Subject: Robot for inspecting and cleaning ventilation ducts

Hello,

We maintain round ventilation ducts in hospitals and factories. Today we open them every few metres to look inside and brush them out. We want a tethered robot that crawls through the duct, sends live pictures and cleans the wall as it goes. We would take ten a year.

The ducts have bores of 250 to 310 mm. They run level and vertical, past open branches, and through elbows with a centreline radius of 1.5 bores. A run is up to 35 m, all of which may be a riser, and should take no more than 15 minutes. The dust is dry. The robot must brush and vacuum the whole circumference and hold at least half a litre of dust.

One person carries it up a ladder, so it should weigh no more than 5 kg. We put it in where a 750 mm length of duct has been taken out, so it must be shorter than that with its cable plugged in.

It has to work with our console and cable. The cable is 6.5 mm thick, weighs 50 g a metre and ends in an M16 hybrid connector. It has two Ethernet pairs and three 48 V pairs that the console switches separately. The robot may draw 300 W in all.

Safety matters most in risers. If the power fails or someone presses stop, the robot must stay where it is, and after a stop we still want the picture. From the console we must be able to free it, even when its computer has hung, and then pull it out by the cable. The cable's attachment must stand a pull of 750 N.

Regards,
Duct maintenance department

# The design

**What a 35 m riser asks**

The riser sets the forces. At the 5 kg limit, with 35 m of cable at 50 g/m, 6.75 kg hangs on the wall: 66 N. My mass sum ends at 5.72 kg, so I size for 7.47 kg, or 73 N. Rubber on dusty sheet metal may give a friction of 0.5, so the wheels must press on the wall with at least 146 N in total.

A floor crawler cannot do this. One ring of three pressed wheels would need 49 N at each just to hang, and nothing would keep the robot in line with the duct. I take two rings of three arms, turned 60° to each other, with their axles 150 mm apart. Each arm then needs 24 N. At 40 N each they grip with 6 × 40 × 0.5 = 120 N.

**Pressing six arms outward**

One screw on the axis could spread all the arms like an umbrella. At full wall force it would have to push with about 2.3 kN (6 × 8.1 N m on cranks of 21 mm), and it would fill the axis, where I want the cables. Air cylinders would need a hose and lose their grip with the supply. So each arm gets its own small motor and a screw meant to lock itself.

The 20 mm gearmotor gives 0.19 N m. Through a 27:52 gear pair, a Tr8 x 2 screw and a 21 mm crank, at 36% efficiency, that makes about 8.5 N m at the pivot. A coil spring stands between crank and arm, 24 mm from the pivot. At 99 N/mm it starts at 89 N and reaches 338 N after 6° of give. At the wheels, 133 mm out, that is 16 to 61 N over some 14 mm of travel, which takes up seams and dents. Full spring force asks 8.1 N m: close to that rating, which rests on a guessed efficiency, but well under the 12.5 N m at the motor's current limit. A potentiometer reads the crank and a Hall sensor reads the spring, so the controller knows both radius and wall force.

The tyres span bores from 228 to 345 mm. At 310 mm the crank still has its 6° in hand to load the spring fully. Fixed balls at the rear reach a radius of 124 mm, so 250 mm is the true lower limit.

**Wheels meant to hold without a brake**

A 25 mm gearmotor lies inside each arm and turns a single-start worm and a 30-tooth bronze wheel. 0.042 N m × 30 × 40% gives 0.5 N m at the axle. On 45 mm tyres, six arms pull 133 N; climbing takes 73 N. A spur drive would be more efficient but would need a brake. This worm's lead angle is 4.6°, so it holds by itself while its friction stays above 0.08. A bearing in the tip's cap takes its thrust, 100 N at the 1.2 N m peak, and keeps it off the motor. At 21 rpm the robot makes 49 mm/s and covers 35 m in about 12 minutes.

**An open frame round a cable bore**

Two end plates and a middle plate sit on six M4 rods, with nuts clamping metal to metal. A shoulder housing for each arm bolts to an end plate. Six driver boards, one an arm, stand on the middle plate, and a 16 mm passage runs down the axis. The camera looks forward through a flat window in a dome, inside a ring of lamps.

**Getting a long robot round an elbow**

In a 250 mm elbow of 1.5 bores the inner wall has a radius of 250 mm and the outer one 500. A rigid body as wide as the 166 mm head plate could be 555 mm long: (250 + 166)² + 277² = 500². Mine is 599 mm even without its plug, so the cleaner trails on a hitch with two crossed axes, free to 38°.

A loose hitch would let the cleaner sag and brush off centre. A 64 N spring therefore presses a cup on a rim of 37.5 mm radius, which stays flat up to 2.4 N m. The cleaner weighs on it with about 1.4 N m. In an elbow, a six-legged spider behind the brushes takes the wall and bends the hitch.

**Brushing and vacuuming all round**

A fixed ring brush would suit one bore and drag on every elbow. Two hinged arms instead turn at 280 rpm and fly out to the wall, each with a brush and a suction nozzle. At 49 mm/s the robot moves 5.3 mm between one arm's pass and the next. The nozzle is 14 mm wide and the brush 28, so no strip is missed. Springs fold the arms when they stop. Over a branch, a rubber buffer catches each arm; it is screwed into one of three places to suit the bore.

The dust drum is built round the spindle that carries the brush, and both cleaner motors lie in a dry bay over its rear half. Set end to end behind the drum, at 48 and 52 mm, they would add 100 mm, and a drum without the bay would save only some 20: about 748 mm in all, which leaves no margin under 750.

**Making ten a year**

At 10 to 120 of each piece a year I avoid moulds where I can. Housings with many bores are sintered in PA12 and reamed where bearings and gears sit. The arms' beams are printed in PETG with layers along the arm. Plates are laser-cut, bars sawn, and shafts turned. The cranks are milled from 7075. Only the tyres, 120 a year, get a mould. Motors, worm wheels, bearings, ball units, converters, computer and camera are bought.

**Three supplies, three jobs**

The first 48 V pair feeds a 12 V, 300 W converter for all motors, and the stop opens it. The second feeds computer, camera and controllers, so the picture stays. The third is the release: of all the motors it reaches only those that swing the arms, and each driver board then folds its own arm without the computer. The robot comes out on rollers and balls, though in the wider ducts a folded arm's tyres may still drag. Arm leads end in plugs.

**Building and servicing it**

Each arm is built complete, pinned into its shoulder and bolted on with four screws. The frame grows outward from the middle plate. The head is wired on its plate before the dome goes over it. The cleaner is threaded along its spindle, and the tether anchor closes the stack. A door on two thumb screws opens for emptying the drum, and the filter comes out the same way.

**Check against the brief**

- Mass 5 kg: missed. My sum is 5.72 kg, 14% over; six motorised arms are the price of the riser. Before release I must ask the department whether one person may carry that up the ladder; if not, 0.72 kg has to come out, from the arms first. The model has no lighter arms yet.
- Length 750 mm: met, 668 mm.
- Bores 250 to 310 mm: met by size, with only 1 mm a side at the rear balls in the smallest duct. On level runs the robot would sag about 6 mm on its springs (56 N on 9.7 N/mm), so the controller drives the lower arms out further to centre it; that control is to be tested. The brush buffers are set by hand, so a run that changes bore is brushed at one setting.
- 35 m riser: met on paper, 133 N of pull and 120 N of grip against 73 N. Cable drag round elbows is to be tested.
- 15 minutes: met, about 12.
- Elbows of 1.5 bores: to be tested. I estimate 35.5° at the hitch, which leaves 2.5°. Tighter elbows of one bore will not pass.
- Branches: to be tested.
- Whole wall cleaned: the coverage is there in straight duct; suction is to be tested. In elbows the spider holds the cleaner off the axis, so the arms' reach has to be worked out.
- Half a litre of dust: met by volume, 0.75 litres; filling past the low port is to be tested.
- 300 W: met in running, 12 V × 11.8 A = 142 W plus about 8 W of electronics, before conversion losses. Every motor at its current limit at once would take 285 W plus losses, which is over. So the power board's controller, which as yet reads only the brush's current, must read the motors' whole current and switch the vacuum off when it passes 20 A: 12 V × 20 A = 240 W, or 267 W at 90% conversion, plus some 10 W for the electronics, which is to be measured.
- Picture after a stop: met, it has its own 48 V pair.
- Console and cable: open. The M16 socket has contacts for all five pairs, but I must ask the department for the pin layout and the cable's resistance: the converters need 36 V.
- Holding after a stop or power loss: not yet shown. Lead angles of 4.6° and 5.2° in worms and screws need a friction above 0.08 and 0.09, and greased bronze may have no more. Creep when greased and shaken is to be tested; if they creep, the motors need brakes.
- Release with a hung computer: provided for where the cable leads up or along, to be tested. Missed in a riser worked from below: with the cable hanging under it, a released robot falls, so it would need a line from above. The cable itself is that line if the robot goes in at the top, so the manual forbids sending it up a riser from below. One that opens only at its foot stays out of reach until a way to let the released robot down is worked out; the model has none.
- 750 N on the cable: calculated at 10 MPa in the spindle's thread and 4.6 MPa on the nylon under its head. The rear carrier's 6 mm plate is worse off, bending at about 27 MPa beside its lower rods. Sintered PA12 takes some 45 MPa, but the notch at the rods' holes must still be worked out. The grip that ties the cable to the anchor isn't in the model yet. A pull test must confirm the whole path.
- Dry dust: the wheel drives are closed except for a small key hole in each, but the driver boards stand in the open frame. To be tested.

Two more weak spots remain. If all three supplies die, the robot must be dragged on locked tyres, which I put at up to 350 N: 6 × 61 N at a friction of 0.8 on clean metal, plus its own 56 N. Nobody should pull that from a ladder, so each robot needs a hand winch, still to be chosen, set to slip below 750 N and anchored to the building for the haul. At a cable friction of 0.3 each elbow multiplies the pull by 1.6, which makes some 900 N behind two; there the duct has to be opened nearer the robot. And a crank's fork yields at about 35 N m, so a 10 cm drop onto one arm can damage it. It needs a stronger fork before release, as a padded case would guard it only until it is unpacked.

design.py (build123d, millimetres) builds the pieces and their assembly, and ends with product, the parts list, where each made piece names the folder of its shop programs. Its other words: bodies: what moves as one, the first standing still; joins: how the copies of a body hold; joints: a tree, each at 0 in the pose drawn; stops: copies that meet at the end of a range; loops: pins that close a linkage; couples: gears, screws, belts and cables; followers: pushed along until they touch; rolls: how it runs on the floor; springs: their two ends; cables: drawn only; order: each copy with the way it comes from, and how far; show: about six seconds of the product at work; along: threaded on before the wire is fixed; yearly: how many are made in a year; spec: the ratings, loads, sizes and flows of such a product; drives: what moves each axis; tools: tool points with their payload. Part 1 of 4:

FILE: design.py
"""Six-arm wall-press robot that inspects and cleans pipes: open frame, six sprung arms, camera head, trailing cleaner."""

from math import acos, asin, atan2, cos, degrees, pi, radians, sin, tan

from build123d import *


# ---- Layout. An arm's pieces are drawn with x from rollers to wheels, y across, and z outward from the pipe's axis.
PIVOT = (-58, 80)
AXLE = (75, 99.5)
ROLLER = (-85, 98)
TYRE_D, TYRE_W = 45, 11
AXIS_Z = AXLE[1] + TYRE_D / 2
ARM_RANGE = (-5, 22)  # 3 to 30 degrees from the pipe's axis
ARM_GIVE = 6  # degrees by which the spring lets an arm yield

# ---- Holes and fits
CLEAR = {2: 2.4, 2.2: 2.6, 2.5: 2.9, 3: 3.4, 4: 4.5, 6: 6.6}
PILOT, PETG_PILOT = {2.2: 1.7, 2.9: 2.3}, 1.9
BEARING_GRIP, PIN_GRIP = 0.03, 0.02  # by which a bearing's seat in nylon, and a dowel's hole in metal, is under size
INSERT_D, INSERT_L, INSERT_HOLE_L = 4, 6, 8
STUD_INSERT_D, STUD_INSERT_L = 8, 7  # the hole and length of a short M6 heat-set insert
SLIP = 0.2  # a side, between printed pieces
LEAD_IN = 0.4
BEARINGS = {"684": (4, 5.6, 9, 4), "686": (6, 8.2, 13, 5), "6704": (20, 22.2, 27, 4)}  # bore, inner ring, outside, width
GEARMOTORS = {25: dict(gearbox=21, can=31, pitch=17, screw=3, shaft=12.5), 20: dict(gearbox=19, can=25, pitch=15, screw=2.5, shaft=11.5)}
MOTOR_SHAFT_D, MOTOR_FLAT, MOTOR_BOSS_D, MOTOR_BOSS_L, ENCODER_L = 4, 1.5, 7, 2.5, 10
MOTOR_SEAT_D = MOTOR_BOSS_D + 0.1

# ---- Gearing
WORM_MODULE, WORM_PITCH_R, WORM_BACKLASH = 0.8, 5, 0.08
WORM_LEAD = pi * WORM_MODULE
WORM_TIP_R, WORM_ROOT_R, WORM_NECK_R = WORM_PITCH_R + WORM_MODULE, WORM_PITCH_R - 1.25 * WORM_MODULE, 3.9
WORM_GROOVE_TIP = WORM_LEAD / 2 + WORM_BACKLASH - 2.5 * WORM_MODULE * tan(radians(20))
DRIVE_WORM_L, DRIVE_WHEEL_TEETH, DRIVE_WHEEL_W, DRIVE_WHEEL_R, DRIVE_WHEEL_BACKLASH = 13, 30, 5, 13, 0.2
SCREW_D, SCREW_LEAD, SCREW_FLANK, SCREW_BACKLASH = 8, 2, 15, 0.06  # Tr8 x 2
SCREW_ROOT_R, NUT_BORE, NUT_ROOT_R = 2.75, 6, 4.25
SCREW_GROOVE_TIP = SCREW_LEAD / 2 + SCREW_BACKLASH - (NUT_ROOT_R - SCREW_ROOT_R) * tan(radians(SCREW_FLANK))
SPUR_MODULE, ARM_PINION_TEETH, ARM_GEAR_TEETH, SPUR_W = 0.5, 27, 52, 4
BRUSH_MODULE, BRUSH_PINION_TEETH, BRUSH_GEAR_TEETH, BRUSH_PINION_W = 1.25, 17, 54, 6
BACKLASH = 0.06
PINION_HUB_L = 5

# ---- Shoulder
SHOULDER_X, SHOULDER_HALF, SHOULDER_BOTTOM, SHOULDER_DECK, SHOULDER_TOP = (-87, -41), 19, 41, 68.5, 90
SHOULDER_WALL_Y, CHEEK_SCREW = 15.3, (-49, 83)
SHOULDER_SCREWS = [(y, z) for z in (46, 71.5) for y in (-14.7, 14.7)]
FORK_R, FORK_LEAN, FORK_W, FORK_CROWN_R, FORK_SLOT, FORK_SLOT_TOP = 21, 5, 7.2, 8, 10.7, 69
SCREW_Z, NUT_X = PIVOT[1] - FORK_R, PIVOT[0] - FORK_R * sin(radians(FORK_LEAN))
NUT_SIZE, NUT_ENDS, NUT_GROOVE, NUT_WAIST = (11, 17), (-5.7, 6.3), 7.7, 10.4  # its ends, from the middle of its groove
NUT_STOP_X = -67.9  # the folding nut lands on the housing here, short of the screw's turning collar
ARM_MOTOR_X, ARM_MOTOR_Z = -74.5, SCREW_Z - SPUR_MODULE * (ARM_PINION_TEETH + ARM_GEAR_TEETH) / 2
GEAR_WALL_X, SPUR_X, GEAR_SCREW_X = -77, -86, -79.7
THRUST_X, THRUST_D, THRUST_L, SCREW_BUSH_D = -74, 12, 4.5, 7  # F6-12M
KEEPER_X, KEEPER_T, KEEPER_PITCH, KEEPER_TOP = -42.5, 3.42, 26, 6
SHIM_T, END_FLOAT = 0.5, 0.2  # each screw is shimmed to this float when it is fitted, with 0.1 to 0.9 of DIN 988 rings
KEEPER_BUSH, KEEPER_WASHER_T = (4, 5.5, 4, 9.5, 0.75), 0.8  # bore, outside, length, flange and its thickness
CAP_KEEPER_T, CAP_KEEPER_PITCH = 1.21, 16
PIN_D, PIN_HEAD_D, PIN_END_Y, PIN_FLAT = 5.96, 8, -24, 2.4
BUSH_D, BUSH_L, BUSH_FLANGE_D = 8, 4, 12
SENSOR_T, SENSOR_EAR_Z, SENSOR_EAR_T, SENSOR_ROTOR_D, SENSOR_ROTOR_L = 5, 67, 2, 9, 4.5
LEVER_HALF, LEVER_SLOT, LEVER_HUB_R, LEVER_SEAT_Z, LEVER_END_X = 8.5, 7.2, 7, (70, 75), -27.5
LEVER_SLOT_END_X, LEVER_CORNER_R, LEVER_EYE_X, LEVER_EYE_D = -39.5, 2.5, -34.5, 6
LEVER_SCREW_Y, MAGNET_D, MAGNET_L, MAGNET_Z = 6, 3, 2, 72.5
SPRING_X, SPRING_D, SPRING_WIRE, SPRING_COILS, SPRING_FREE = -34, 12.5, 2.5, 4, 22.4  # 16 to 61 N at the wheels
GUIDE_FLANGE, GUIDE_STOP, GUIDE_D, GUIDE_STEM_D = 1, 19.6, 7, 4.5

# ---- Arm
BAR_X, BAR_W, BAR_H, BAR_Z, BAR_HOLE_D = (-74, 59), 14, 7, 101, 3.1
BAR_UNDER = BAR_Z - BAR_H / 2
BAR_LIGHT_X, BAR_LIGHT_D = range(-10, 40, 6), 4  # lightening holes on the neutral axis, inside the beam
SPRING_L = BAR_UNDER - GUIDE_FLANGE - LEVER_SEAT_Z[1]
ROOT_X, ROOT_HALF, ROOT_Z, CHEEK_Y, CHEEK_R = (-92, -48), 14, (91, 109), 8.8, 8
ROOT_SCREWS_X, BEAM_SCREW_X, TIP_SCREW_X = (-68, -56), -24, 54
BEAM_X, BEAM_HALF, BEAM_NECK_HALF, BEAM_Z, BEAM_PILOT_L = (-30, 44), 15, 10, (68, 114), 7
TIP_X, TIP_HALF, TIP_Z, CAP_T = (44, 89), 16, (67, 116), 4
CAP_SCREWS = [(y, z) for z in (71.5, 111.5) for y in (-11.8, 11.8)]
SADDLE_HALF, SADDLE_SCREW = 18, (40.5, 71)
DRIVE_Z = AXLE[1] - WORM_MODULE * DRIVE_WHEEL_TEETH / 2 - WORM_PITCH_R
DRIVE_MOTOR_X, DRIVE_WALL_T, DRIVE_SCREW_X, DRIVE_BEARING_X = 53.5, 2.5, 61, 86
DRIVE_ROOM = (23.6, 15)
DRIVE_HUB_D, DRIVE_HUB_Y, DRIVE_PIN_Y, DRIVE_PIN_D = 10, 9, 6, 2
CAP_DOWELS, CAP_DOWEL_D, CAP_DOWEL_L, CAP_SLOT_L = [(-10, 97), (0, 71)], 2, 10, 3  # the first stands in a slot of the cap, the second in a hole
FLANK_SCREWS, FLANK_SEAT_Y, FLANK_PILOT_L = [(56, 76), (57, 70)], 15, 4.8
LEAD_WINDOW, LEAD_WINDOW_SIZE = (-15, 83), (8, 14)  # it passes a four-way plug of 9.8 x 6.9
HALL, HALL_D, HALL_L = (-25.5, 76.5), 4, 12
AXLE_D, AXLE_SEAT_D, AXLE_FLATS, AXLE_FLAT_Y, AXLE_END_Y = 6, 5.97, 4, 24.5, 38
CLIP_Y, CLIP_T, CLIP_GROOVE_D = 16.1, 0.7, 5
HUB_NOSE_Y, HUB_Y, HUB_D, HUB_FLANGE_T, RIM_D, HUB_PCD, HUB_SCREWS = 17, 20.5, 32, 2, 26, 21, 5
HUB_SET_Y, HUB_POCKET_D, HUB_POCKET_PCD, HUB_POCKET_L = 28, 7.5, 16, 11.5
TYRE_Y = HUB_Y + HUB_FLANGE_T
BEAD_BORE, BEAD_D, BEAD_W = 24.6, 31, 12.2  # as moulded: the rim stretches it 5%, flange and disc squeeze it 10%
DISC_Y, DISC_T = TYRE_Y + TYRE_W, 1.9
ROLLER_D, ROLLER_W, ROLLER_Y, ROLLER_EDGE_R, ROLLER_BORE = 30, 8, 21, 2.5, 8
SLEEVE_D, SLEEVE_END_Y, ROLLER_ROD_L = 11, 29.3, 72
ROLLER_BOSS_D = 10
BALL_D, BALL_BODY_D, BALL_UNIT_H, BALL_STUD_L = 18, 21, 28, 9.5
BALL_Z = BALL_UNIT_H - BALL_D / 2
BALL_BOSS_D = 14
FLANK_BALLS, FLANK_SEAT_Z = [(23, side * 26.5) for side in (-1, 1)], 80.6
COLLAR_D, COLLAR_L, COLLAR_GROOVE = 13, 3.4, (11.6, 0.9)

# ---- Frame
END_PLATE_X, MID_PLATE_X, PLATE_T = -SHOULDER_X[0], -8.5, 3.42
END_FACE_X = END_PLATE_X + PLATE_T
PLATE_R, PLATE_NOTCH_R, PLATE_LOBE_R, PLATE_BORE, CABLE_BORE = 60, 48, 76, 20, 16
ROD_R, ROD_L, NUT_H = 54, 211, 3.2
ROD_ANGLES = range(30, 360, 60)
FOOT_X, FOOT_T = END_FACE_X + NUT_H, 6  # the printed feet sit on the plates' nuts, so that the frame is clamped metal to metal
DRIVER_BOARD, DRIVER_R, DRIVER_HOLES, BOARD_T, TRAY_T = (30, 40), 28, [(-11, -15.5), (-11, 15.5)], 1.6, 3
DRIVER_SOCKETS = {"bus": (-10.7, -2.8), "sensor": (11, -13.5), "wheel motor": (11, -5.3), "arm motor": (11, 2.2), "encoder": (11, 11.6), "force": (-10, 8.3)}
BRICK_W, BRICK_R, BRICK_PITCH, BRICK_PIN_L, BASEPLATE_TAP_L = 22.9, 23.5, 3.81, 3.6, 3.5  # DC-DC bricks with the DOSA outline and pin-out
EIGHTH_BRICK = dict(length=58.4, rows=50.8, height=12.7, lead_holes={"in": 1.6, "out": 2.15},
                    wires={"in +": [(24, 32.5)], "in -": [(19, 34)], "out +": [(x, -32.5) for x in (9, 13.5, 18)], "out -": [(x, -37.5) for x in (5, 9.5, 14)]})
SIXTEENTH_BRICK = dict(length=33, rows=27.94, height=10.2, lead_holes={"in": 1.15, "out": 1.15},
                       wires={"in +": [(39, 10)], "in -": [(39, 5)], "out +": [(39, -10)], "out -": [(39, -5)]})
CONVERTERS = {"Motor": (0, EIGHTH_BRICK), "Logic": (120, SIXTEENTH_BRICK), "Release": (240, SIXTEENTH_BRICK)}  # by their angles on the front plate
CONVERTER_BOARD_D, CONVERTER_BOARD_BORE, CONVERTER_POSTS = 88, 22, [(-36.5, side * 13) for side in (-1, 1)]
STRAP_T, STRAP_W, STRAP_BEND_R, STRAP_BALL_X = 1.9, 13, 3, 35.5
STRAP_PATH = [(STRAP_T / 2, 47.5), (STRAP_T / 2, 62.5), (24.5, 62.5), (24.5, 75.5), (STRAP_BALL_X + STRAP_W / 2, 75.5)]

# ---- Head: z forward from the front of the pale plate, x up
HEAD_X, HEAD_PLATE_D, HEAD_PLATE_T = 118, 166, 3
HEAD_PCD, HEAD_BORE = 130, 22
MOUNT_R, MOUNT_LOBE_R, MOUNT_LOBE_W, MOUNT_BOSS = (46, 52), 69.5, 20, (9, 9)
DOME_R, DOME_H, DOME_CROWN_R = 79, 62, 56
DOME_WALL, PANEL_WALL, PANEL_RISE, PANEL_MARGIN = 3, 2, (6, 84), 4  # between the hatches the wall is thinned from inside
HATCH_T, HATCH_FROM, HATCH_SPAN, HATCH_RISE, HATCH_CORNER = 1.8, -8, 90, (2, 64), 7
HATCH_SCREW_ANGLE, HATCH_SCREW_RISES, HATCH_BOSS_R = 25, (9, 58), 2.7
WINDOW_D, WINDOW_T, APERTURE_D = 43.6, 2, 39
CAMERA_Z, CAMERA_W, CAMERA_PITCH, LENS_D, LENS_Z = 34, 32, 28, (10, 14), 24.5
BAFFLE_T = 2  # squeezed to 1.5 between lens and window
LAMP_Z, LAMP_D, LAMP_BORE, LAMP_PITCH = 51, 54, 16, 46
CARD_X, CARD_Z, CARD_HOLES, COMPUTER, POWER_BOARD = 35, 6, (23, 58), (30, 65), (30, 100)
POWER_SOCKETS = {"12 V": (0, -43.5), "computer": (8, 39), "5 V": (9.3, 45.5), "front drives": (10.5, -12.5), "rear drives": (10.5, 12.5), "vacuum": (-7, -9), "brush": (1.5, 21), "lamps": (1, 45.5),
                 "release": (-7.5, 45)}
CHASSIS_T = 2
LAMP_SOCKET = (-22, 0)

# ---- Rear carrier and hitch
HITCH_STOP, HITCH_RANGE = 21, 38  # an elbow of 1.5 bores bends it 35.5 degrees
HITCH_X = -FOOT_X - FOOT_T - HITCH_STOP
RING_SIZE, RING_W, TRUNNION_D, TRUNNION_L = 35, 12, 6, 9
EAR, EAR_R, EAR_ROOT, EYE_D = (17.8, 26.2), 9.5, 9.8, TRUNNION_D + 0.1
SEAT_R, SEAT_WALL, SEAT_NOTCH, SEAT_ROOM_R = 37.5, 2.4, 7, 47  # the rim on which the cup tips, and the room that its flange takes then
HANDLE, HANDLE_D, HANDLE_WALL, HANDLE_COLLAR_Y, CARRIER_CHEEK_Y = (-123, 64.5), 36, 1, 32.5, (36, 42)
PLUG_HEAD_T = 2
HANDLE_Y = (PLUG_HEAD_T - CARRIER_CHEEK_Y[1], CARRIER_CHEEK_Y[1] - PLUG_HEAD_T)  # it goes in through one cheek, and is bonded and plugged
REAR_BALLS, REAR_SEAT_Z = [(-131, side * 28) for side in (-1, 1)], 92.5

# ---- Cleaner: x from its front wall
NECK_L = 65
TAIL_X = HITCH_X - NECK_L
SPINDLE_D, SPINDLE_BORE, SPINDLE_X, SPINDLE_HEAD = 21.9, CABLE_BORE, (-164, 43.5), (27, 2.5)  # one turned tube from yoke to tether
SPINDLE_FIT_D, CUP_BORE, SPINDLE_SEAT_D = 22, 22.1, 20.01  # reamed in yoke, body and lid; reamed to slide; m5 for the 6704 bearings
SPINDLE_WAIST_X, SPINDLE_WAIST_D = (-75, -44), 19  # where it runs free through the drum
YOKE_END_X, YOKE_BOSS_R, YOKE_SCREW_X, SPINDLE_SCREW_HOLE = 27.5, 16.2, 32.5, 3.6
CUP_R, CUP_WALL, CUP_T, CUP_BACK_X, CUP_SLEEVE_D, CUP_SLEEVE_X, CUP_NOTCH = 29.2, 1.8, 3, 24, 26, -12, 4.2
HITCH_SPRING_X, HITCH_SPRING_D, HITCH_SPRING_WIRE, HITCH_SPRING_COILS, HITCH_SPRING_FREE = -23, 33, 2.3, 5, 80.5  # 64 N
TAIL_R, TAIL_L, TAIL_WALL, BAY_X, BAY_FLOOR_Z = 60, 120, 1.6, -64, 13
BODY_SCREWS_X, WIRE_HOLE_X, WIRE_HOLE_D = (-82, -91), -104, 10
SKID_X, SKID_W, CROWN_R = (-148, -132, -25), 14, 12  # its heel, crown and toe
DOOR_X, DOOR_SPAN, DOOR_T, DOOR_SCREW_ANGLE, OPENING_X, OPENING_SPAN = (-63, -9), 98, 2, 43, (-58, -14), 60
DOOR_R, DOOR_SEAL_T, DOOR_SEAL_W = TAIL_R + 1.4, 2, 5  # the foam is squeezed 30%
BLOWER, BLOWER_D, BLOWER_L, BLOWER_INLET_D, BLOWER_OUTLET_R, BLOWER_OUTLET_D = (0, 39), 36, 48, 18, 12, 8
BLOWER_X, BLOWER_SEAL_T = BAY_X - 2, 3  # the lid presses the motor on a foam ring
FILTER_X, FILTER_D, FILTER_L, FILTER_BORE, FILTER_COLLAR_T, FILTER_CORE_D = BAY_X + 2, 36, 40, 23, 3, 24
FILTER_SPIGOT_D, FILTER_SPIGOT_L, FILTER_SPIGOT_LEAD_IN = 23.6, 6, 0.8  # it stretches the filter's rubber collar
LID_T, PORT_Z, PORT_SIZE, FLAP_T, FLAP_R, FLAP_ROOM = 3, -20, (34, 9), 1, 33, 0.8
LID_X = -TAIL_L - LID_T
BRUSH_MOTOR_ANGLE, BRUSH_MOTOR_R = 36, BRUSH_MODULE * (BRUSH_PINION_TEETH + BRUSH_GEAR_TEETH) / 2
BRUSH_GEAR_X, CARRIER_BACK_X, CARRIER_R, CARRIER_WALL, FELT_T = (-135, -128), -150, 30, 2, 4
BRUSH_BEARING_X = (BRUSH_GEAR_X[1] - BEARINGS["6704"][3], CARRIER_BACK_X)
BEARING_SPACER_BORE, CARRIER_GAP, SEAT_PLAY = 20.1, 1.3, 0.6  # the rear seat is deeper than its bearing, so that the print's length cannot load the balls
POST_R, POST_D, POST_STEP_D, POST_BORE, POST_CLIP, PEG_R, PEG_D = 66, 19, 21, 15, (12, 23, 1.3), 28, 10
SWEEP_X, SWEEP_EYE, SWEEP_DUCT, SWEEP_WALL = -171, (24, 26.6), (20, 8), 1.6
SWEEP_KNEE, SWEEP_BEND, SPIGOT_Y, SPIGOT_D, SPIGOT_BORE, SPIGOT_BARB = 66, 25, (13, 21), 14.5, 11.6, 0.3
NOZZLE = (17, 14, 30)  # a soft hose, which its spigot stretches: outside, bore, length
SWEEP_PARKED, SWEEP_SETTINGS = 128, (43, 63, 86)  # degrees behind the radius, and from there to the stop for bores from 250, 280 and 310
SWEEP_RANGE = SWEEP_SETTINGS[0]
HEEL_ANGLE, HEEL_W, STOP_R, BUFFER_D, BUFFER_L, STOP_INSERT = 166, 7, 26, 12, 8, (5, 4, 8)
BRUSH_BLOCK, BRISTLE_L, BRUSH_AT, BRUSH_SCREW_PITCH, WEIGHT_T = (28, 8, 14), 36, (9, -14), 10, 5  # the bristles keep the nozzle 3 to 9 off the wall
PARK_SPRING_R, PARK_SPRING_WIRE, PARK_SPRING_PITCH, PARK_SPRING_TURNS, PARK_SPRING_LEG, PARK_SPRING_FREE = 11.6, 0.9, 1, 5, 25, 160  # wound up so far as it is fitted
SPRING_PEG_R, SPRING_PEG_D = 22, 4
ANCHOR_X, ANCHOR_L, ANCHOR_D, ANCHOR_FLANGE, ANCHOR_EYE_D, ANCHOR_EYE_R = CARRIER_BACK_X, 42, 25, (40, 4), 4, 16
SPIDER_R, SPIDER_LEGS, SPIDER_W, SPIDER_X, SPIDER_HUB_R, SPIDER_T = 105, 6, 9, (-233, -207, -191), 22, 3  # a leg's heel, crown and toe; it passes a bore of 210
SPINDLE_THREAD_D, SPINDLE_PITCH, SOCKET_D, SOCKET_PITCH, SOCKET_COUPLING, PLUG_L, TETHER_D = 20, 1, 16, 1.5, (16, 0.75, 3.5, 12), 110, 6.5


# ---- Sketches. Seen along X they lie in (y, z), along Y in (x, z), along Z in (x, y).
def polar(r, angle, centre=(0, 0)):
    return centre[0] + r * cos(radians(angle)), centre[1] + r * sin(radians(angle))


def outline(*points, r=0):
    with BuildSketch() as sketch:
        Polygon(*points, align=None)
        if r:
            fillet(sketch.vertices(), r)
    return sketch.sketch


def rect(a0, a1, b0, b1, r=0):
    (a0, a1), (b0, b1) = sorted((a0, a1)), sorted((b0, b1))
    return outline((a0, b0), (a1, b0), (a1, b1), (a0, b1), r=r)


def discs(d, *centres):
    with BuildSketch() as sketch:
        with Locations(*(centres or [(0, 0)])):
            Circle(d / 2)
    return sketch.sketch


def slot(d, a, b):
    with BuildSketch() as sketch:
        SlotCenterPoint(((a[0] + b[0]) / 2, (a[1] + b[1]) / 2), b, d)
    return sketch.sketch


def oval(length, width):
    return slot(width, (-(length - width) / 2, 0), ((length - width) / 2, 0))


def lobe(centre, r, *points):
    """A round end, joined by tangents to corners that run counter-clockwise."""
    def touch(point, side):
        away = Vector(*point) - Vector(*centre)
        return polar(r, Vector(1, 0).get_signed_angle(away, Vector(0, 0, 1)) + side * degrees(acos(r / away.length)), centre)
    with BuildSketch() as sketch:
        Polygon(centre, touch(points[0], -1), *points, touch(points[-1], 1), align=None)
        with Locations(centre):
            Circle(r)
    return sketch.sketch


def segment(r, top):
    """What lies of a circle below a chord."""
    with BuildSketch() as sketch:
        Circle(r)
        add(rect(-r, r, -r - 1, top), mode=Mode.INTERSECT)
    return sketch.sketch


def ring_sector(r0, r1, span):
    """Part of a ring, about the second axis."""
    with BuildSketch() as sketch:
        add(discs(2 * r1) - discs(2 * r0))
        add(outline((0, 0), polar(2 * r1, 90 - span / 2), polar(2 * r1, 90 + span / 2)), mode=Mode.INTERSECT)
    return sketch.sketch


def half_tooth(module, count, backlash):
    """Half the angle of an involute tooth of 20 degrees, by its radius."""
    pitch_r = module * count / 2
    base_r = pitch_r * cos(radians(20))
    involute = lambda r: tan(acos(base_r / r)) - acos(base_r / r)
    return lambda r: degrees((pi * module / 2 - backlash) / (2 * pitch_r) + involute(pitch_r) - involute(max(r, base_r)))


def teeth(module, count, backlash=BACKLASH):
    """A spur gear with a tooth on +x."""
    pitch_r, half = module * count / 2, half_tooth(module, count, backlash)
    tip_r, root_r = pitch_r + module, pitch_r - 1.25 * module
    with BuildSketch() as sketch:
        with BuildLine():
            for k in range(count):
                a, b = 360 * k / count, 360 * (k + 1) / count
                ThreePointArc(*(polar(r, a - half(r)) for r in (root_r, pitch_r, tip_r)))
                Line(polar(tip_r, a - half(tip_r)), polar(tip_r, a + half(tip_r)))
                ThreePointArc(*(polar(r, a + half(r)) for r in (tip_r, pitch_r, root_r)))
                Line(polar(root_r, a + half(root_r)), polar(root_r, b - half(root_r)))
        make_face()
    return sketch.sketch


# ---- Features, used inside a BuildPart
WAYS = {"X": (1, 0, 0), "Y": (0, 1, 0), "Z": (0, 0, 1)}
UNDER = (Align.CENTER, Align.CENTER, Align.MAX)


def plane(axis, at):
    return {"X": Plane.YZ.offset(at), "Y": Plane.XZ.offset(-at), "Z": Plane.XY.offset(at)}[axis]


def point(axis, at, centre):
    return plane(axis, at).from_local_coords(centre)


def pad(axis, a, b, sketch, mode=Mode.ADD, place=Location()):
    extrude(place * (plane(axis, min(a, b)) * sketch), abs(b - a), dir=(place * Pos(WAYS[axis])).position - place.position, mode=mode)


def pocket(axis, a, b, sketch, place=Location()):
    pad(axis, a, b, sketch, Mode.SUBTRACT, place)


def holes(axis, a, b, d, *centres):
    pocket(axis, a, b, discs(d, *centres))


def seats(axis, mouth, floor, d, *centres):
    """Bores with a lead-in at the mouth."""
    holes(axis, mouth, floor, d, *centres)
    inward = Vector(WAYS[axis]) * (floor - mouth)
    with Locations(*(Plane(point(axis, mouth, c), z_dir=inward) for c in centres or [(0, 0)])):
        Cone(d / 2 + LEAD_IN, d / 2, LEAD_IN, align=(Align.CENTER, Align.CENTER, Align.MIN), mode=Mode.SUBTRACT)


def funnel(axis, mouth, way, a0, a1, b0, b1):
    """The lead-in of a rectangular socket."""
    loft([plane(axis, mouth + way * depth) * rect(a0 - g, a1 + g, b0 - g, b1 + g) for depth, g in ((0, LEAD_IN), (LEAD_IN, 0))], mode=Mode.SUBTRACT)


def turn(*profile, mode=Mode.ADD):
    """A profile of (radius, z), revolved about Z."""
    revolve(Plane.XZ * outline(*profile), Axis.Z, mode=mode)


def tube(d, bore, z0, z1, edge=0.3):
    """The profile of a tube with its edges broken."""
    r, i = d / 2, bore / 2
    return [(i + edge, z0), (r - edge, z0), (r, z0 + edge), (r, z1 - edge), (r - edge, z1), (i + edge, z1), (i, z1 - edge), (i, z0 + edge)]


def hexagon(across, z0, z1):
    with BuildSketch() as sketch:
        RegularPolygon(across / 2, 6, major_radius=False)
    pad("Z", z0, z1, sketch.sketch)


def thread_groove(root_r, mouth_r, tip, flank, lead, length):
    """Cuts a right-hand groove about Z through a length centred on z = 0, where it faces +x."""
    flare = abs(mouth_r - root_r) * tan(radians(flank))
    section = outline((root_r, -tip / 2), (mouth_r, -tip / 2 - flare), (mouth_r, tip / 2 + flare), (root_r, tip / 2))
    groove = Solid.sweep((Plane.XZ * section).face(), Wire([Edge.make_helix(lead, lead, (root_r + mouth_r) / 2)]), is_frenet=True)
    turns = int(length / 2 / lead) + 2
    for k in range(-turns, turns):
        add(Pos(0, 0, k * lead) * groove, mode=Mode.SUBTRACT)


def threaded(tip_r, root_r, tip, flank, lead, z0, z1):
    """A length of worm or lead screw."""
    with BuildPart() as screw:
        with Locations(Pos(0, 0, (z0 + z1) / 2) * Rot(0, 0, 45)):
            Cylinder(tip_r, z1 - z0)
        thread_groove(root_r, tip_r + 0.2, tip, flank, lead, 2 * max(-z0, z1))
    return screw.part


# ---- Shoulder
KEEPER_SCREWS = [(side * KEEPER_PITCH / 2, SCREW_Z) for side in (-1, 1)]


def make_shoulder_housing():
    x0, x1 = SHOULDER_X
    screw, motor, gearmotor, (nut_h, nut_w), play = (0, SCREW_Z), (0, ARM_MOTOR_Z), GEARMOTORS[20], NUT_SIZE, 0.5
    sleeve_d, sleeve_end, gear_room_d, pinion_room_d, gear_top, lug_top, side_wall, fork_x = 25, -50, 28.6, 21.4, 75.5, 79, 2.5, (-66, -48)
    with BuildPart() as housing:
        pad("X", x0, x1, rect(-SHOULDER_HALF, SHOULDER_HALF, SHOULDER_BOTTOM, SHOULDER_DECK, 2))
        pad("X", x0, GEAR_WALL_X + 1, rect(-SHOULDER_HALF, SHOULDER_HALF, SCREW_Z, gear_top))
        pad("X", x0, sleeve_end, discs(sleeve_d, motor))
        cheek = outline((x0, SCREW_Z), (x1, SCREW_Z), (x1, gear_top), (-48, SHOULDER_TOP), (-74, SHOULDER_TOP), (-82, lug_top), (x0, lug_top))
        for side in (-1, 1):
            pad("Y", side * SHOULDER_WALL_Y, side * SHOULDER_HALF, cheek)
            pad("Y", side * 10, side * SHOULDER_HALF, rect(x0, x0 + 3, SCREW_Z, lug_top))  # the arm's outer stop
            for end, top in ((KEEPER_X - INSERT_HOLE_L - 2, SHOULDER_DECK - 4), (KEEPER_X - 2, SCREW_Z - INSERT_D - 1)):  # it is lightened from below, round the keeper's inserts
                pocket("Y", side * 11.5, side * (SHOULDER_HALF - side_wall), rect(GEAR_WALL_X + 2, end, SHOULDER_BOTTOM - 1, top))
            seats("Y", side * SHOULDER_WALL_Y, side * SHOULDER_HALF, BUSH_D, PIVOT)
        holes("X", x0, GEAR_WALL_X, gear_room_d, screw)
        holes("X", x0, GEAR_WALL_X, pinion_room_d, motor)
        pocket("X", NUT_STOP_X, x1, rect(-nut_w / 2 - play, nut_w / 2 + play, SCREW_Z - nut_h / 2 - play, SCREW_Z + nut_h / 2 + 2 * play))
        pocket("Z", SCREW_Z, SHOULDER_DECK, rect(*fork_x, -nut_w / 2 - play, nut_w / 2 + play))
        holes("X", THRUST_X, x1, THRUST_D + SLIP, screw)
        holes("X", THRUST_X + THRUST_L / 2, x1, THRUST_D + 1.4, screw)
        seats("X", GEAR_WALL_X, THRUST_X, SCREW_BUSH_D, screw)
        pocket("X", KEEPER_X, x1, rect(-SHOULDER_HALF, SHOULDER_HALF, SCREW_Z - KEEPER_TOP - SLIP, SHOULDER_DECK))
        holes("X", ARM_MOTOR_X, x1, 20 + 2 * SLIP, motor)
        seats("X", ARM_MOTOR_X, GEAR_WALL_X, MOTOR_SEAT_D, motor)
        holes("X", GEAR_WALL_X, ARM_MOTOR_X, CLEAR[2.5], *((side * gearmotor["pitch"] / 2, ARM_MOTOR_Z) for side in (-1, 1)))
        holes("Z", ARM_MOTOR_Z - sleeve_d, gear_top, 3.5, (GEAR_SCREW_X, 0))  # for the key to both gears' set screws
        holes("X", x0, x0 + INSERT_HOLE_L, INSERT_D, *SHOULDER_SCREWS)
        holes("X", KEEPER_X, KEEPER_X - INSERT_HOLE_L, INSERT_D, *KEEPER_SCREWS)
        holes("Y", -SHOULDER_HALF, -SHOULDER_HALF + 5.5, PILOT[2.2], (PIVOT[0], SENSOR_EAR_Z))
        holes("Y", SHOULDER_WALL_Y, SHOULDER_HALF, PILOT[2.2], CHEEK_SCREW)  # the housing is one piece, so this screw only closes its cheek
    return housing.part


def keeper_outline():
    with BuildSketch() as keeper:
        RectangleRounded(KEEPER_PITCH + 8, 2 * KEEPER_TOP, 4)
        with GridLocations(KEEPER_PITCH, 0, 2, 1):
            Circle(CLEAR[3] / 2, mode=Mode.SUBTRACT)
    return keeper.sketch


def make_bearing_keeper():
    """It holds the screw's tail, and takes its thrust when the arm folds."""
    with BuildPart() as keeper:
        extrude(keeper_outline(), KEEPER_T)
        holes("Z", 0, KEEPER_T, KEEPER_BUSH[1])
    return keeper.part


# Turned profiles are (radius, z). Screw and worm have z = 0 under the pivot and the axle.
SCREW_ENDS = (SPUR_X - PIVOT[0], KEEPER_X + KEEPER_T - PIVOT[0])
SCREW_COLLAR, SCREW_COLLAR_R, SCREW_NECK_R, SCREW_RUN_OUT = (THRUST_X + THRUST_L - PIVOT[0], THRUST_X + THRUST_L + 0.8 - PIVOT[0]), 4.75, 2.7, 3.15
SCREW_THREAD = (SCREW_COLLAR[1] + SCREW_RUN_OUT, KEEPER_X - KEEPER_BUSH[4] - KEEPER_WASHER_T - SHIM_T - END_FLOAT - PIVOT[0])
SCREW_PHASE = NUT_X - PIVOT[0] + SCREW_LEAD / 2
SCREW_JOURNAL_R, SCREW_TAIL_R, SCREW_FLAT, SCREW_FLAT_END = 2.98, 1.98, 2.5, GEAR_WALL_X - PIVOT[0] - 0.3
ARM_SCREW = [(0, SCREW_ENDS[0]), (SCREW_JOURNAL_R - LEAD_IN, SCREW_ENDS[0]), (SCREW_JOURNAL_R, SCREW_ENDS[0] + LEAD_IN), (SCREW_JOURNAL_R, SCREW_COLLAR[0]),
             (SCREW_COLLAR_R, SCREW_COLLAR[0]), (SCREW_COLLAR_R, SCREW_COLLAR[1]), (SCREW_NECK_R, SCREW_COLLAR[1]), (SCREW_NECK_R, SCREW_THREAD[1]),
             (SCREW_TAIL_R, SCREW_THREAD[1]), (SCREW_TAIL_R, SCREW_ENDS[1] - LEAD_IN), (SCREW_TAIL_R - LEAD_IN, SCREW_ENDS[1]), (0, SCREW_ENDS[1])]


def make_arm_screw():
    thread = threaded(SCREW_D / 2, SCREW_ROOT_R, SCREW_GROOVE_TIP, SCREW_FLANK, SCREW_LEAD, *(z - SCREW_PHASE for z in SCREW_THREAD))
    with BuildPart() as screw:
        turn(*ARM_SCREW)
        add(Pos(0, 0, SCREW_PHASE) * thread)
        pocket("Z", SCREW_ENDS[0], SCREW_FLAT_END, rect(SCREW_FLAT, 4, -3, 3))
    return screw.part


def make_arm_nut():
    """The lever's fork straddles its waist, and keeps it from turning. Its thinner flange faces the screw's collar."""
    (height, width), length = NUT_SIZE, 2 * NUT_ENDS[1]
    with BuildPart() as nut:
        pad("Z", *NUT_ENDS, rect(-height / 2, height / 2, -width / 2, width / 2))
        for side in (-1, 1):
            pocket("X", -height, height, rect(side * NUT_WAIST / 2, side * width, -NUT_GROOVE / 2, NUT_GROOVE / 2))
        with Locations(Rot(0, 0, 45)):
            Cylinder(NUT_BORE / 2, length, mode=Mode.SUBTRACT)
        thread_groove(NUT_ROOT_R, NUT_BORE / 2 - 0.2, SCREW_GROOVE_TIP, SCREW_FLANK, SCREW_LEAD, length)
    return nut.part


def spur_gear(module, count, width, hub_d, hub_l, bore, screw_d, screw_z):
    """A gear on z = 0 with its hub above it and a set screw toward +x."""
    with BuildPart() as gear:
        extrude(teeth(module, count), width)
        turn((0, width), (hub_d / 2, width), (hub_d / 2, width + hub_l - 0.3), (hub_d / 2 - 0.3, width + hub_l), (0, width + hub_l))
        seats("Z", width + hub_l, 0, bore)
        holes("X", 0, hub_d, screw_d, (0, screw_z))
    return gear.part


ARM_GEAR = (SPUR_MODULE, ARM_GEAR_TEETH, SPUR_W, 13, PINION_HUB_L - 0.3, 6, 3, GEAR_SCREW_X - SPUR_X)
ARM_PINION = (SPUR_MODULE, ARM_PINION_TEETH, SPUR_W, 9.5, PINION_HUB_L - 0.3, MOTOR_SHAFT_D, 2.5, GEAR_SCREW_X - SPUR_X)
BRUSH_PINION = (BRUSH_MODULE, BRUSH_PINION_TEETH, BRUSH_PINION_W, 11, PINION_HUB_L, MOTOR_SHAFT_D, 3, BRUSH_PINION_W + PINION_HUB_L / 2)


def make_arm_gear():
    return spur_gear(*ARM_GEAR)


def make_arm_pinion():
    return spur_gear(*ARM_PINION)


def fork_outline():
    """It hangs from the origin; its crowned flanks bear on the nut's flanges."""
    offset, tip, neck = FORK_CROWN_R - FORK_W / 2, 3.5, (1.1, 3.2 - FORK_R)
    with BuildSketch() as fork:
        add(discs(2 * FORK_CROWN_R, (offset, -FORK_R)) & discs(2 * FORK_CROWN_R, (-offset, -FORK_R)) & rect(-FORK_W, FORK_W, -FORK_R - tip, 0))
        add(lobe((0, 0), LEVER_HUB_R, (-neck[0], neck[1]), neck))
        fillet(fork.vertices().sort_by_distance((0, 6 - FORK_R, 0))[:2], 3.5)
    return fork.sketch


def lever_outline():
    under, seat = LEVER_SEAT_Z
    heel, crotch = (-42.5, seat), (-53, 72.5)
    with BuildSketch() as lever:
        add(lobe(PIVOT, LEVER_HUB_R, (LEVER_SLOT_END_X, under), (LEVER_END_X, under), (LEVER_END_X, seat), heel))
        add(Pos(*PIVOT) * Rot(0, 0, -FORK_LEAN) * fork_outline())
        fillet([lever.vertices().sort_by_distance((*corner, 0))[0] for corner in (heel, crotch)], 3.5)
    return lever.sketch


def make_lever():
    """A bell crank: the nut pushes its fork, and its end lifts the arm's spring."""
    with BuildPart() as lever:
        pad("Y", -LEVER_HALF, LEVER_HALF, lever_outline())
        pocket("Z", FORK_SLOT_TOP, SHOULDER_TOP, rect(PIVOT[0] - 2 * LEVER_HUB_R, LEVER_SLOT_END_X, -LEVER_SLOT / 2, LEVER_SLOT / 2, LEVER_CORNER_R))
        pocket("X", PIVOT[0] - LEVER_HUB_R, PIVOT[0] + LEVER_HUB_R, rect(-FORK_SLOT / 2, FORK_SLOT / 2, SCREW_Z - FORK_W, FORK_SLOT_TOP))
        for side in (-1, 1):
            seats("Y", side * LEVER_HALF, 0, 6, PIVOT)
        holes("Z", *LEVER_SEAT_Z, LEVER_EYE_D, (LEVER_EYE_X, 0))
        holes("X", PIVOT[0] - LEVER_HUB_R, PIVOT[0], 2.5, (LEVER_SCREW_Y, PIVOT[1]))
        holes("X", LEVER_END_X - MAGNET_L, LEVER_END_X, MAGNET_D + 0.1, (0, MAGNET_Z))
        with Locations(Plane((LEVER_END_X - MAGNET_L, 0, MAGNET_Z), z_dir=(1, 0, 0))):
            Cone(0, MAGNET_D / 2, 0.3 * MAGNET_D, align=UNDER, mode=Mode.SUBTRACT)
    return lever.part


PIN_HEAD_Y, PIN_HEAD_T, PIN_TAP_L = SHOULDER_WALL_Y + BUSH_L + 0.1, 1.8, 6
PIN_FLATS = [(PIN_END_Y, PIN_END_Y + SENSOR_ROTOR_L), (LEVER_SCREW_Y - 2, LEVER_SCREW_Y + 2)]
PIVOT_PIN = [(0, PIN_END_Y), (PIN_D / 2 - 0.3, PIN_END_Y), (PIN_D / 2, PIN_END_Y + 0.3), (PIN_D / 2, PIN_HEAD_Y), (PIN_HEAD_D / 2, PIN_HEAD_Y),
             (PIN_HEAD_D / 2, PIN_HEAD_Y + PIN_HEAD_T - 0.6), (PIN_HEAD_D / 2 - 0.6, PIN_HEAD_Y + PIN_HEAD_T), (0, PIN_HEAD_Y + PIN_HEAD_T)]


def make_pivot_pin():
    with BuildPart() as pin:
        turn(*PIVOT_PIN)
        for flat in PIN_FLATS:
            pocket("Z", *flat, rect(PIN_FLAT, 4, -3, 3))
        holes("Z", PIN_END_Y, PIN_END_Y + PIN_TAP_L, 3)
        holes("Z", PIN_END_Y, PIN_END_Y + PIN_TAP_L + 1.5, 2.5)
    return pin.part


def make_arm_spring():
    with BuildPart() as spring:
        pad("Z", 0, SPRING_L, discs(SPRING_D))
        holes("Z", 0, SPRING_L, SPRING_D - 2 * SPRING_WIRE)
    return spring.part


# The bolt clamps washer, guide and bar solid. The lever slides on the stem, between the washer and the shoulder.
GUIDE_BORE, GUIDE_L = 3.1, BAR_UNDER - LEVER_SEAT_Z[0]
SPRING_GUIDE = [(GUIDE_BORE / 2, 0), (SPRING_D / 2, 0), (SPRING_D / 2, GUIDE_FLANGE), (GUIDE_D / 2, GUIDE_FLANGE), (GUIDE_D / 2, GUIDE_STOP),
                (GUIDE_STEM_D / 2, GUIDE_STOP), (GUIDE_STEM_D / 2, GUIDE_L), (GUIDE_BORE / 2, GUIDE_L)]


def make_spring_guide():
    with BuildPart() as guide:
        turn(*SPRING_GUIDE)
    return guide.part


# ---- Arm
BAR_SOCKET = (-BAR_W / 2 - SLIP, BAR_W / 2 + SLIP, BAR_UNDER - SLIP, BAR_UNDER + BAR_H + SLIP)
BAR_HOLES_X, BAR_TAP_L = (*ROOT_SCREWS_X, TIP_SCREW_X), 5.5
ROOT_HEAD_Y, TIP_HEAD_Y, BEAM_SEAT_Y = -11.5, -14.5, 8.8


def make_bar():
    with BuildPart() as bar:
        pad("X", *BAR_X, rect(-BAR_W / 2, BAR_W / 2, BAR_UNDER, BAR_UNDER + BAR_H))
        holes("Y", -BAR_W, BAR_W, BAR_HOLE_D, *((x, BAR_Z) for x in BAR_HOLES_X))
        holes("Y", -BAR_W, BAR_W, BAR_LIGHT_D, *((x, BAR_Z) for x in BAR_LIGHT_X))
        holes("Z", BAR_UNDER, BAR_UNDER + BAR_H, 3, (SPRING_X, 0))
        holes("Y", -BAR_W, BAR_W, 2.5, (BEAM_SCREW_X, BAR_Z))
        for side in (-1, 1):
            holes("Y", side * BAR_W / 2, side * (BAR_W / 2 - BAR_TAP_L), 3, (BEAM_SCREW_X, BAR_Z))
    return bar.part


def make_root():
    (x0, x1), (z0, z1) = ROOT_X, ROOT_Z
    toe, web_x, wall = (-47, 69.8), -76, 2  # the toe is the arm's inner stop
    screws = [(x, BAR_Z) for x in ROOT_SCREWS_X]
    with BuildPart() as root:
        pad("Y", -ROOT_HALF, ROOT_HALF, rect(x0, x1, z0, z1))
        fillet(root.edges().filter_by(Axis.Y).group_by(Axis.X)[0], 4)
        chamfer(root.faces().sort_by(Axis.Z)[-1].edges().filter_by(Axis.Y).sort_by(Axis.X)[-1], 0.8)
        for side in (-1, 1):
            pad("Y", side * CHEEK_Y, side * ROOT_HALF, lobe(PIVOT, CHEEK_R, toe, (x1, z0 + 1), (web_x, z0 + 1)))
            seats("Y", side * ROOT_HALF, 0, 6, PIVOT)
            seats("Y", side * ROOT_HALF, 0, 6.2, ROLLER)
        pocket("X", BAR_X[0] - SLIP, x1, rect(*BAR_SOCKET))
        funnel("X", x1, -1, *BAR_SOCKET)
        pocket("Y", -CHEEK_Y, CHEEK_Y, rect(BAR_X[0] + 1, x1, z0, BAR_UNDER))
        pocket("Y", -CHEEK_Y, CHEEK_Y, rect(ROLLER[0], BAR_X[0] - wall, z0, z1 - wall) - discs(ROLLER_BOSS_D, ROLLER))  # it lightens the block from below
        holes("Y", -ROOT_HALF, ROOT_HALF, 3.2, *screws)
        holes("Y", -ROOT_HALF, ROOT_HEAD_Y, 6.4, *screws)
    return root.part

def make_beam():
    (x0, x1), (z0, z1) = BEAM_X, BEAM_Z
    taper_x, neck_z, belly_x, room_x = 0, (95.5, ROOT_Z[1]), -12, -17
    with BuildPart() as beam:
        pad("Y", -BEAM_HALF, BEAM_HALF, outline((x0, neck_z[0]), (-26, neck_z[0]), (-21, 76), (belly_x, z0), (x1, z0), (x1, z1), (taper_x, z1), (x0, neck_z[1])))
        pad("Z", z0, z1, outline((x0, -BEAM_NECK_HALF), (taper_x, -BEAM_HALF), (x1, -BEAM_HALF), (x1, BEAM_HALF), (taper_x, BEAM_HALF), (x0, BEAM_NECK_HALF)), Mode.INTERSECT)
        pad("X", x0, x1, outline((-BEAM_HALF + 1, z0), (BEAM_HALF - 1, z0), (BEAM_HALF, z0 + 1), (BEAM_HALF, z1 - 0.6), (BEAM_HALF - 0.6, z1), (-BEAM_HALF + 0.6, z1), (-BEAM_HALF, z1 - 0.6), (-BEAM_HALF, z0 + 1)), Mode.INTERSECT)
        pocket("X", x0, x1, rect(*BAR_SOCKET))
        funnel("X", x1, -1, *BAR_SOCKET)
        pocket("Y", -BAR_W / 2 - SLIP, BAR_W / 2 + SLIP, rect(x0, -26, neck_z[0], BAR_Z))
        seats("X", x1, belly_x + 2, 25 + 3 * SLIP, (0, DRIVE_Z))  # the wheel motor's room
        pocket("Y", -BEAM_HALF, BEAM_HALF, Pos(*LEAD_WINDOW) * Rot(0, 0, 90) * oval(*reversed(LEAD_WINDOW_SIZE)))
        holes("X", room_x, belly_x + 2, 14, (0, DRIVE_Z + 2))
        holes("X", x0, belly_x + 2, HALL_D + SLIP, (0, HALL[1]))
        holes("Y", -BEAM_HALF, BEAM_HALF, 3.2, (BEAM_SCREW_X, BAR_Z))
        for side in (-1, 1):
            holes("Y", side * BEAM_SEAT_Y, side * BEAM_HALF, 6.4, (BEAM_SCREW_X, BAR_Z))
            holes("Y", side * BEAM_HALF, side * (BEAM_HALF - BEAM_PILOT_L), PETG_PILOT, SADDLE_SCREW)
    return beam.part


def make_ball_beam():
    """The beam of a front arm, with an ear for a ball unit on each flank."""
    hole_l = STUD_INSERT_L + 1
    ear_t, ear_half = hole_l + 1.5, 10
    with BuildPart() as beam:
        add(make_beam())
        for side, (x, y) in zip((-1, 1), FLANK_BALLS):
            flank = side * (BEAM_HALF - 1)
            pad("Z", FLANK_SEAT_Z - ear_t, FLANK_SEAT_Z, lobe((x, y), BALL_BOSS_D / 2, (x - side * ear_half, flank), (x + side * ear_half, flank)))
        holes("Z", FLANK_SEAT_Z - hole_l, FLANK_SEAT_Z, STUD_INSERT_D, *FLANK_BALLS)
    return beam.part


COLLAR_GROOVE_Z = ((COLLAR_L - COLLAR_GROOVE[1]) / 2, (COLLAR_L + COLLAR_GROOVE[1]) / 2)


def make_ball_collar():
    """The ribbed collar under a flank's ball unit."""
    with BuildPart() as collar:
        pad("Z", 0, COLLAR_L, discs(COLLAR_D))
        pocket("Z", *COLLAR_GROOVE_Z, discs(COLLAR_D + 1) - discs(COLLAR_GROOVE[0]))
        holes("Z", 0, COLLAR_L, SLEEVE_BORE)
    return collar.part


def drive_room(play=0.0):
    w, h = DRIVE_ROOM
    return slot(h - 2 * play, (-(w - h) / 2, DRIVE_Z), ((w - h) / 2, DRIVE_Z))


def make_tip_housing():
    (x0, x1), (z0, z1) = TIP_X, TIP_Z
    motor, gearmotor = (0, DRIVE_Z), GEARMOTORS[25]
    _, _, bearing_d, bearing_w = BEARINGS["686"]
    wall_x, lift = DRIVE_MOTOR_X + DRIVE_WALL_T, 2  # the worm wheel comes in raised by lift, and drops into mesh
    wheel_r, hub_r = DRIVE_WHEEL_R, DRIVE_HUB_D / 2
    rib_x, rib_z, rib_half, saddle_x, saddle_z = (45, 50), (82, 112), 19.5, (36, 51), (65, 80)
    flank_t, bearing_boss_d = 3, bearing_d + 6
    with BuildPart() as housing:
        pad("X", x0, x1, rect(-TIP_HALF, TIP_HALF, z0, z1, 2.5))
        pad("X", *saddle_x, rect(-SADDLE_HALF, SADDLE_HALF, *saddle_z, 1.5))
        pad("X", *rib_x, rect(-rib_half, rib_half, rib_z[0] - 2, rib_z[1], 1.5))
        pocket("X", saddle_x[0], x0, rect(-BEAM_HALF - SLIP, BEAM_HALF + SLIP, BEAM_Z[0] - SLIP, z1))
        holes("Y", -SADDLE_HALF, SADDLE_HALF, CLEAR[2.2], SADDLE_SCREW)
        pocket("X", x0, BAR_X[1] + SLIP, rect(*BAR_SOCKET))
        funnel("X", x0, 1, *BAR_SOCKET)
        pocket("X", x0, BAR_X[1], rect(-12, 12, BAR_Z + 6, z1 - 2.5, 2))
        holes("Y", -TIP_HALF, TIP_HALF, 3.2, (TIP_SCREW_X, BAR_Z))
        holes("Y", -TIP_HALF, TIP_HEAD_Y, 6.4, (TIP_SCREW_X, BAR_Z))
        seats("X", x0, DRIVE_MOTOR_X, 25 + 2 * SLIP, motor)
        seats("X", DRIVE_MOTOR_X, wall_x, MOTOR_SEAT_D, motor)
        holes("X", DRIVE_MOTOR_X, wall_x, CLEAR[3], *((side * gearmotor["pitch"] / 2, DRIVE_Z) for side in (-1, 1)))
        pocket("X", wall_x, x1, drive_room())
        pocket("X", AXLE[0] - wheel_r - 1, x1, rect(-DRIVE_WHEEL_W / 2 - 1, DRIVE_WHEEL_W / 2 + 1, DRIVE_Z, AXLE[1] + wheel_r + lift + SLIP))
        pocket("X", AXLE[0] - hub_r - 1, x1, rect(0, DRIVE_HUB_Y + 0.4, AXLE[1] - hub_r - 0.5, AXLE[1] + hub_r + lift + SLIP, 1))
        pocket("X", AXLE[0] - wheel_r, x1, rect(-7, 7, DRIVE_Z, z1 - 2.5, 2))  # this pocket, those in the flanks and the one under the worm lighten it
        pocket("Y", flank_t - TIP_HALF, TIP_HALF - flank_t, rect(AXLE[0] - wheel_r, x1 - INSERT_HOLE_L - 2, DRIVE_Z, z1 - 2.5, 1.5) - discs(bearing_boss_d, AXLE))
        pocket("Z", z0, DRIVE_Z - DRIVE_ROOM[1] / 2 - 2.5, rect(61, 79, -12.5, 12.5, 3))
        holes("Y", -TIP_HALF, TIP_HALF, bearing_d - 2, AXLE)
        for side in (-1, 1):
            seats("Y", side * TIP_HALF, side * (TIP_HALF - bearing_w), bearing_d - BEARING_GRIP, AXLE)
        holes("Y", -TIP_HALF, 0, 3.5, (DRIVE_SCREW_X, DRIVE_Z))  # for the key to the worm's set screw, and for grease
        holes("X", BAR_X[1], AXLE[0], DRIVE_PIN_D + 0.4, (DRIVE_PIN_Y, AXLE[1]))  # with the bar out, a drift lines up the axle's pin or drives it out
        holes("X", x1, x1 - INSERT_HOLE_L, INSERT_D, *CAP_SCREWS)
        holes("X", x1, x1 + CAP_T - CAP_DOWEL_L - 1, CAP_DOWEL_D - PIN_GRIP, *CAP_DOWELS)
        for side in (-1, 1):  # the housing is one piece, so these screws only close its flanks
            holes("Y", side * FLANK_SEAT_Y, side * TIP_HALF, 4.6, *FLANK_SCREWS)
            holes("Y", side * (FLANK_SEAT_Y - FLANK_PILOT_L), side * TIP_HALF, PILOT[2.2], *FLANK_SCREWS)
    return housing.part


CAP_KEEPER_SCREWS = [(side * CAP_KEEPER_PITCH / 2, DRIVE_Z) for side in (-1, 1)]


def cap_slot(width):
    """It points at the other dowel, so that their distance may scatter."""
    (y0, z0), (y1, z1) = CAP_DOWELS
    return Pos(y0, z0) * Rot(0, 0, degrees(atan2(z1 - z0, y1 - y0))) * oval(CAP_SLOT_L, width)


def make_tip_cap():
    x1, (z0, z1) = TIP_X[1], TIP_Z
    _, _, bearing_d, bearing_w = BEARINGS["684"]
    with BuildPart() as cap:
        pad("X", x1, x1 + CAP_T, rect(-TIP_HALF, TIP_HALF, z0, z1, 2.5))
        chamfer(cap.faces().sort_by(Axis.X)[-1].edges(), 0.8)
        pad("X", DRIVE_BEARING_X, x1, drive_room(SLIP))
        chamfer(cap.faces().sort_by(Axis.X)[0].edges(), LEAD_IN)
        seats("X", DRIVE_BEARING_X, DRIVE_BEARING_X + bearing_w, bearing_d - BEARING_GRIP, (0, DRIVE_Z))
        holes("X", DRIVE_BEARING_X, x1 + CAP_T, bearing_d - 2, (0, DRIVE_Z))
        holes("X", DRIVE_BEARING_X, x1 + CAP_T - 1, PILOT[2.2], *CAP_KEEPER_SCREWS)
        holes("X", x1, x1 + CAP_T, CLEAR[3], *CAP_SCREWS)
        holes("X", x1, x1 + CAP_T, CAP_DOWEL_D, CAP_DOWELS[1])  # the dowels put its bearing in line with the motor
        pocket("X", x1, x1 + CAP_T, cap_slot(CAP_DOWEL_D))
    return cap.part


def cap_keeper_outline():
    with BuildSketch() as keeper:
        SlotOverall(CAP_KEEPER_PITCH + 6, 12)
        Circle(BEARINGS["684"][2] / 2 - 0.8, mode=Mode.SUBTRACT)
        with GridLocations(CAP_KEEPER_PITCH, 0, 2, 1):
            Circle(CLEAR[2.2] / 2, mode=Mode.SUBTRACT)
    return keeper.sketch


def make_cap_keeper():
    with BuildPart() as keeper:
        extrude(cap_keeper_outline(), CAP_KEEPER_T)
    return keeper.part


# Its bearing is clamped on the journal and kept in the cap, so that no thrust reaches the motor's shaft.
# The journal's screw is thread-locked, as the worm runs both ways; it carries no more torque than the bearing's drag.
DRIVE_WORM_HUB, DRIVE_WORM_HUB_R, DRIVE_WORM_BORE_L = (DRIVE_SCREW_X - 3 - AXLE[0], DRIVE_SCREW_X + 3 - AXLE[0]), 5.5, 9
DRIVE_WORM_SHOULDER, DRIVE_WORM_SHOULDER_R, DRIVE_WORM_TAP_L = DRIVE_BEARING_X - AXLE[0], 2.7, 5.2
DRIVE_WORM_END = DRIVE_WORM_SHOULDER + BEARINGS["684"][3] - 0.2
DRIVE_WORM = [(0, DRIVE_WORM_HUB[0]), (DRIVE_WORM_HUB_R - 0.3, DRIVE_WORM_HUB[0]), (DRIVE_WORM_HUB_R, DRIVE_WORM_HUB[0] + 0.3), (DRIVE_WORM_HUB_R, DRIVE_WORM_HUB[1]), (WORM_NECK_R, DRIVE_WORM_HUB[1]),
              (WORM_NECK_R, DRIVE_WORM_SHOULDER - 2.5), (DRIVE_WORM_SHOULDER_R, DRIVE_WORM_SHOULDER - 1.3), (DRIVE_WORM_SHOULDER_R, DRIVE_WORM_SHOULDER),
              (2, DRIVE_WORM_SHOULDER), (2, DRIVE_WORM_END - 0.3), (1.7, DRIVE_WORM_END), (0, DRIVE_WORM_END)]


def make_drive_worm():
    with BuildPart() as worm:
        turn(*DRIVE_WORM)
        add(threaded(WORM_TIP_R, WORM_ROOT_R, WORM_GROOVE_TIP, 20, WORM_LEAD, -DRIVE_WORM_L / 2, DRIVE_WORM_L / 2))
        seats("Z", DRIVE_WORM_HUB[0], DRIVE_WORM_HUB[0] + DRIVE_WORM_BORE_L, MOTOR_SHAFT_D)
        holes("Y", 0, WORM_TIP_R, 3, (0, DRIVE_SCREW_X - AXLE[0]))
        holes("Z", DRIVE_WORM_END - DRIVE_WORM_TAP_L, DRIVE_WORM_END, 2)
        holes("Z", DRIVE_WORM_END - DRIVE_WORM_TAP_L - 1.2, DRIVE_WORM_END, 1.6)
    return worm.part


def worm_wheel_gap():
    """The gap on +x of a wheel about Z: it wraps round the worm, and follows its helix."""
    pitch_r, wrap = WORM_MODULE * DRIVE_WHEEL_TEETH / 2, 50
    centres, tooth = pitch_r + WORM_PITCH_R, half_tooth(WORM_MODULE, DRIVE_WHEEL_TEETH, DRIVE_WHEEL_BACKLASH)
    radii = (pitch_r - 1.25 * WORM_MODULE, pitch_r, pitch_r + 1.25 * WORM_MODULE)
    with BuildSketch() as gap:
        with BuildLine():
            flanks = [ThreePointArc(*(polar(-r, side * (180 / DRIVE_WHEEL_TEETH - tooth(r)), (centres, 0)) for r in radii)) for side in (-1, 1)]
            for end in (0, 1):
                Line(flanks[0] @ end, flanks[1] @ end)
        make_face()
    swept = Solid.sweep((Plane.XZ * gap.sketch).face(), Wire([Edge.make_helix(WORM_LEAD, WORM_LEAD * wrap / 180, WORM_PITCH_R)]), is_frenet=True)
    return Plane((centres, 0, 0), x_dir=(-1, 0, 0), z_dir=(0, 1, 0)) * Pos(0, 0, -WORM_LEAD * wrap / 360) * Rot(0, 0, -wrap) * swept


def make_drive_worm_wheel():
    """A throated wheel, with a tooth on +x."""
    gap = worm_wheel_gap()
    with BuildPart() as wheel:
        pad("Z", -DRIVE_WHEEL_W / 2, DRIVE_WHEEL_W / 2, discs(2 * DRIVE_WHEEL_R))
        Torus(AXLE[1] - DRIVE_Z, WORM_PITCH_R - WORM_MODULE, mode=Mode.SUBTRACT)
        with PolarLocations(0, DRIVE_WHEEL_TEETH, 180 / DRIVE_WHEEL_TEETH):
            add(gap, mode=Mode.SUBTRACT)
        pad("Z", DRIVE_WHEEL_W / 2, DRIVE_HUB_Y, discs(DRIVE_HUB_D))
        seats("Z", DRIVE_HUB_Y, -DRIVE_WHEEL_W / 2, AXLE_D)
        holes("Y", -DRIVE_HUB_D, DRIVE_HUB_D, DRIVE_PIN_D, (0, DRIVE_PIN_Y))
    return wheel.part


CLIP_GROOVE_W = CLIP_T + 0.1
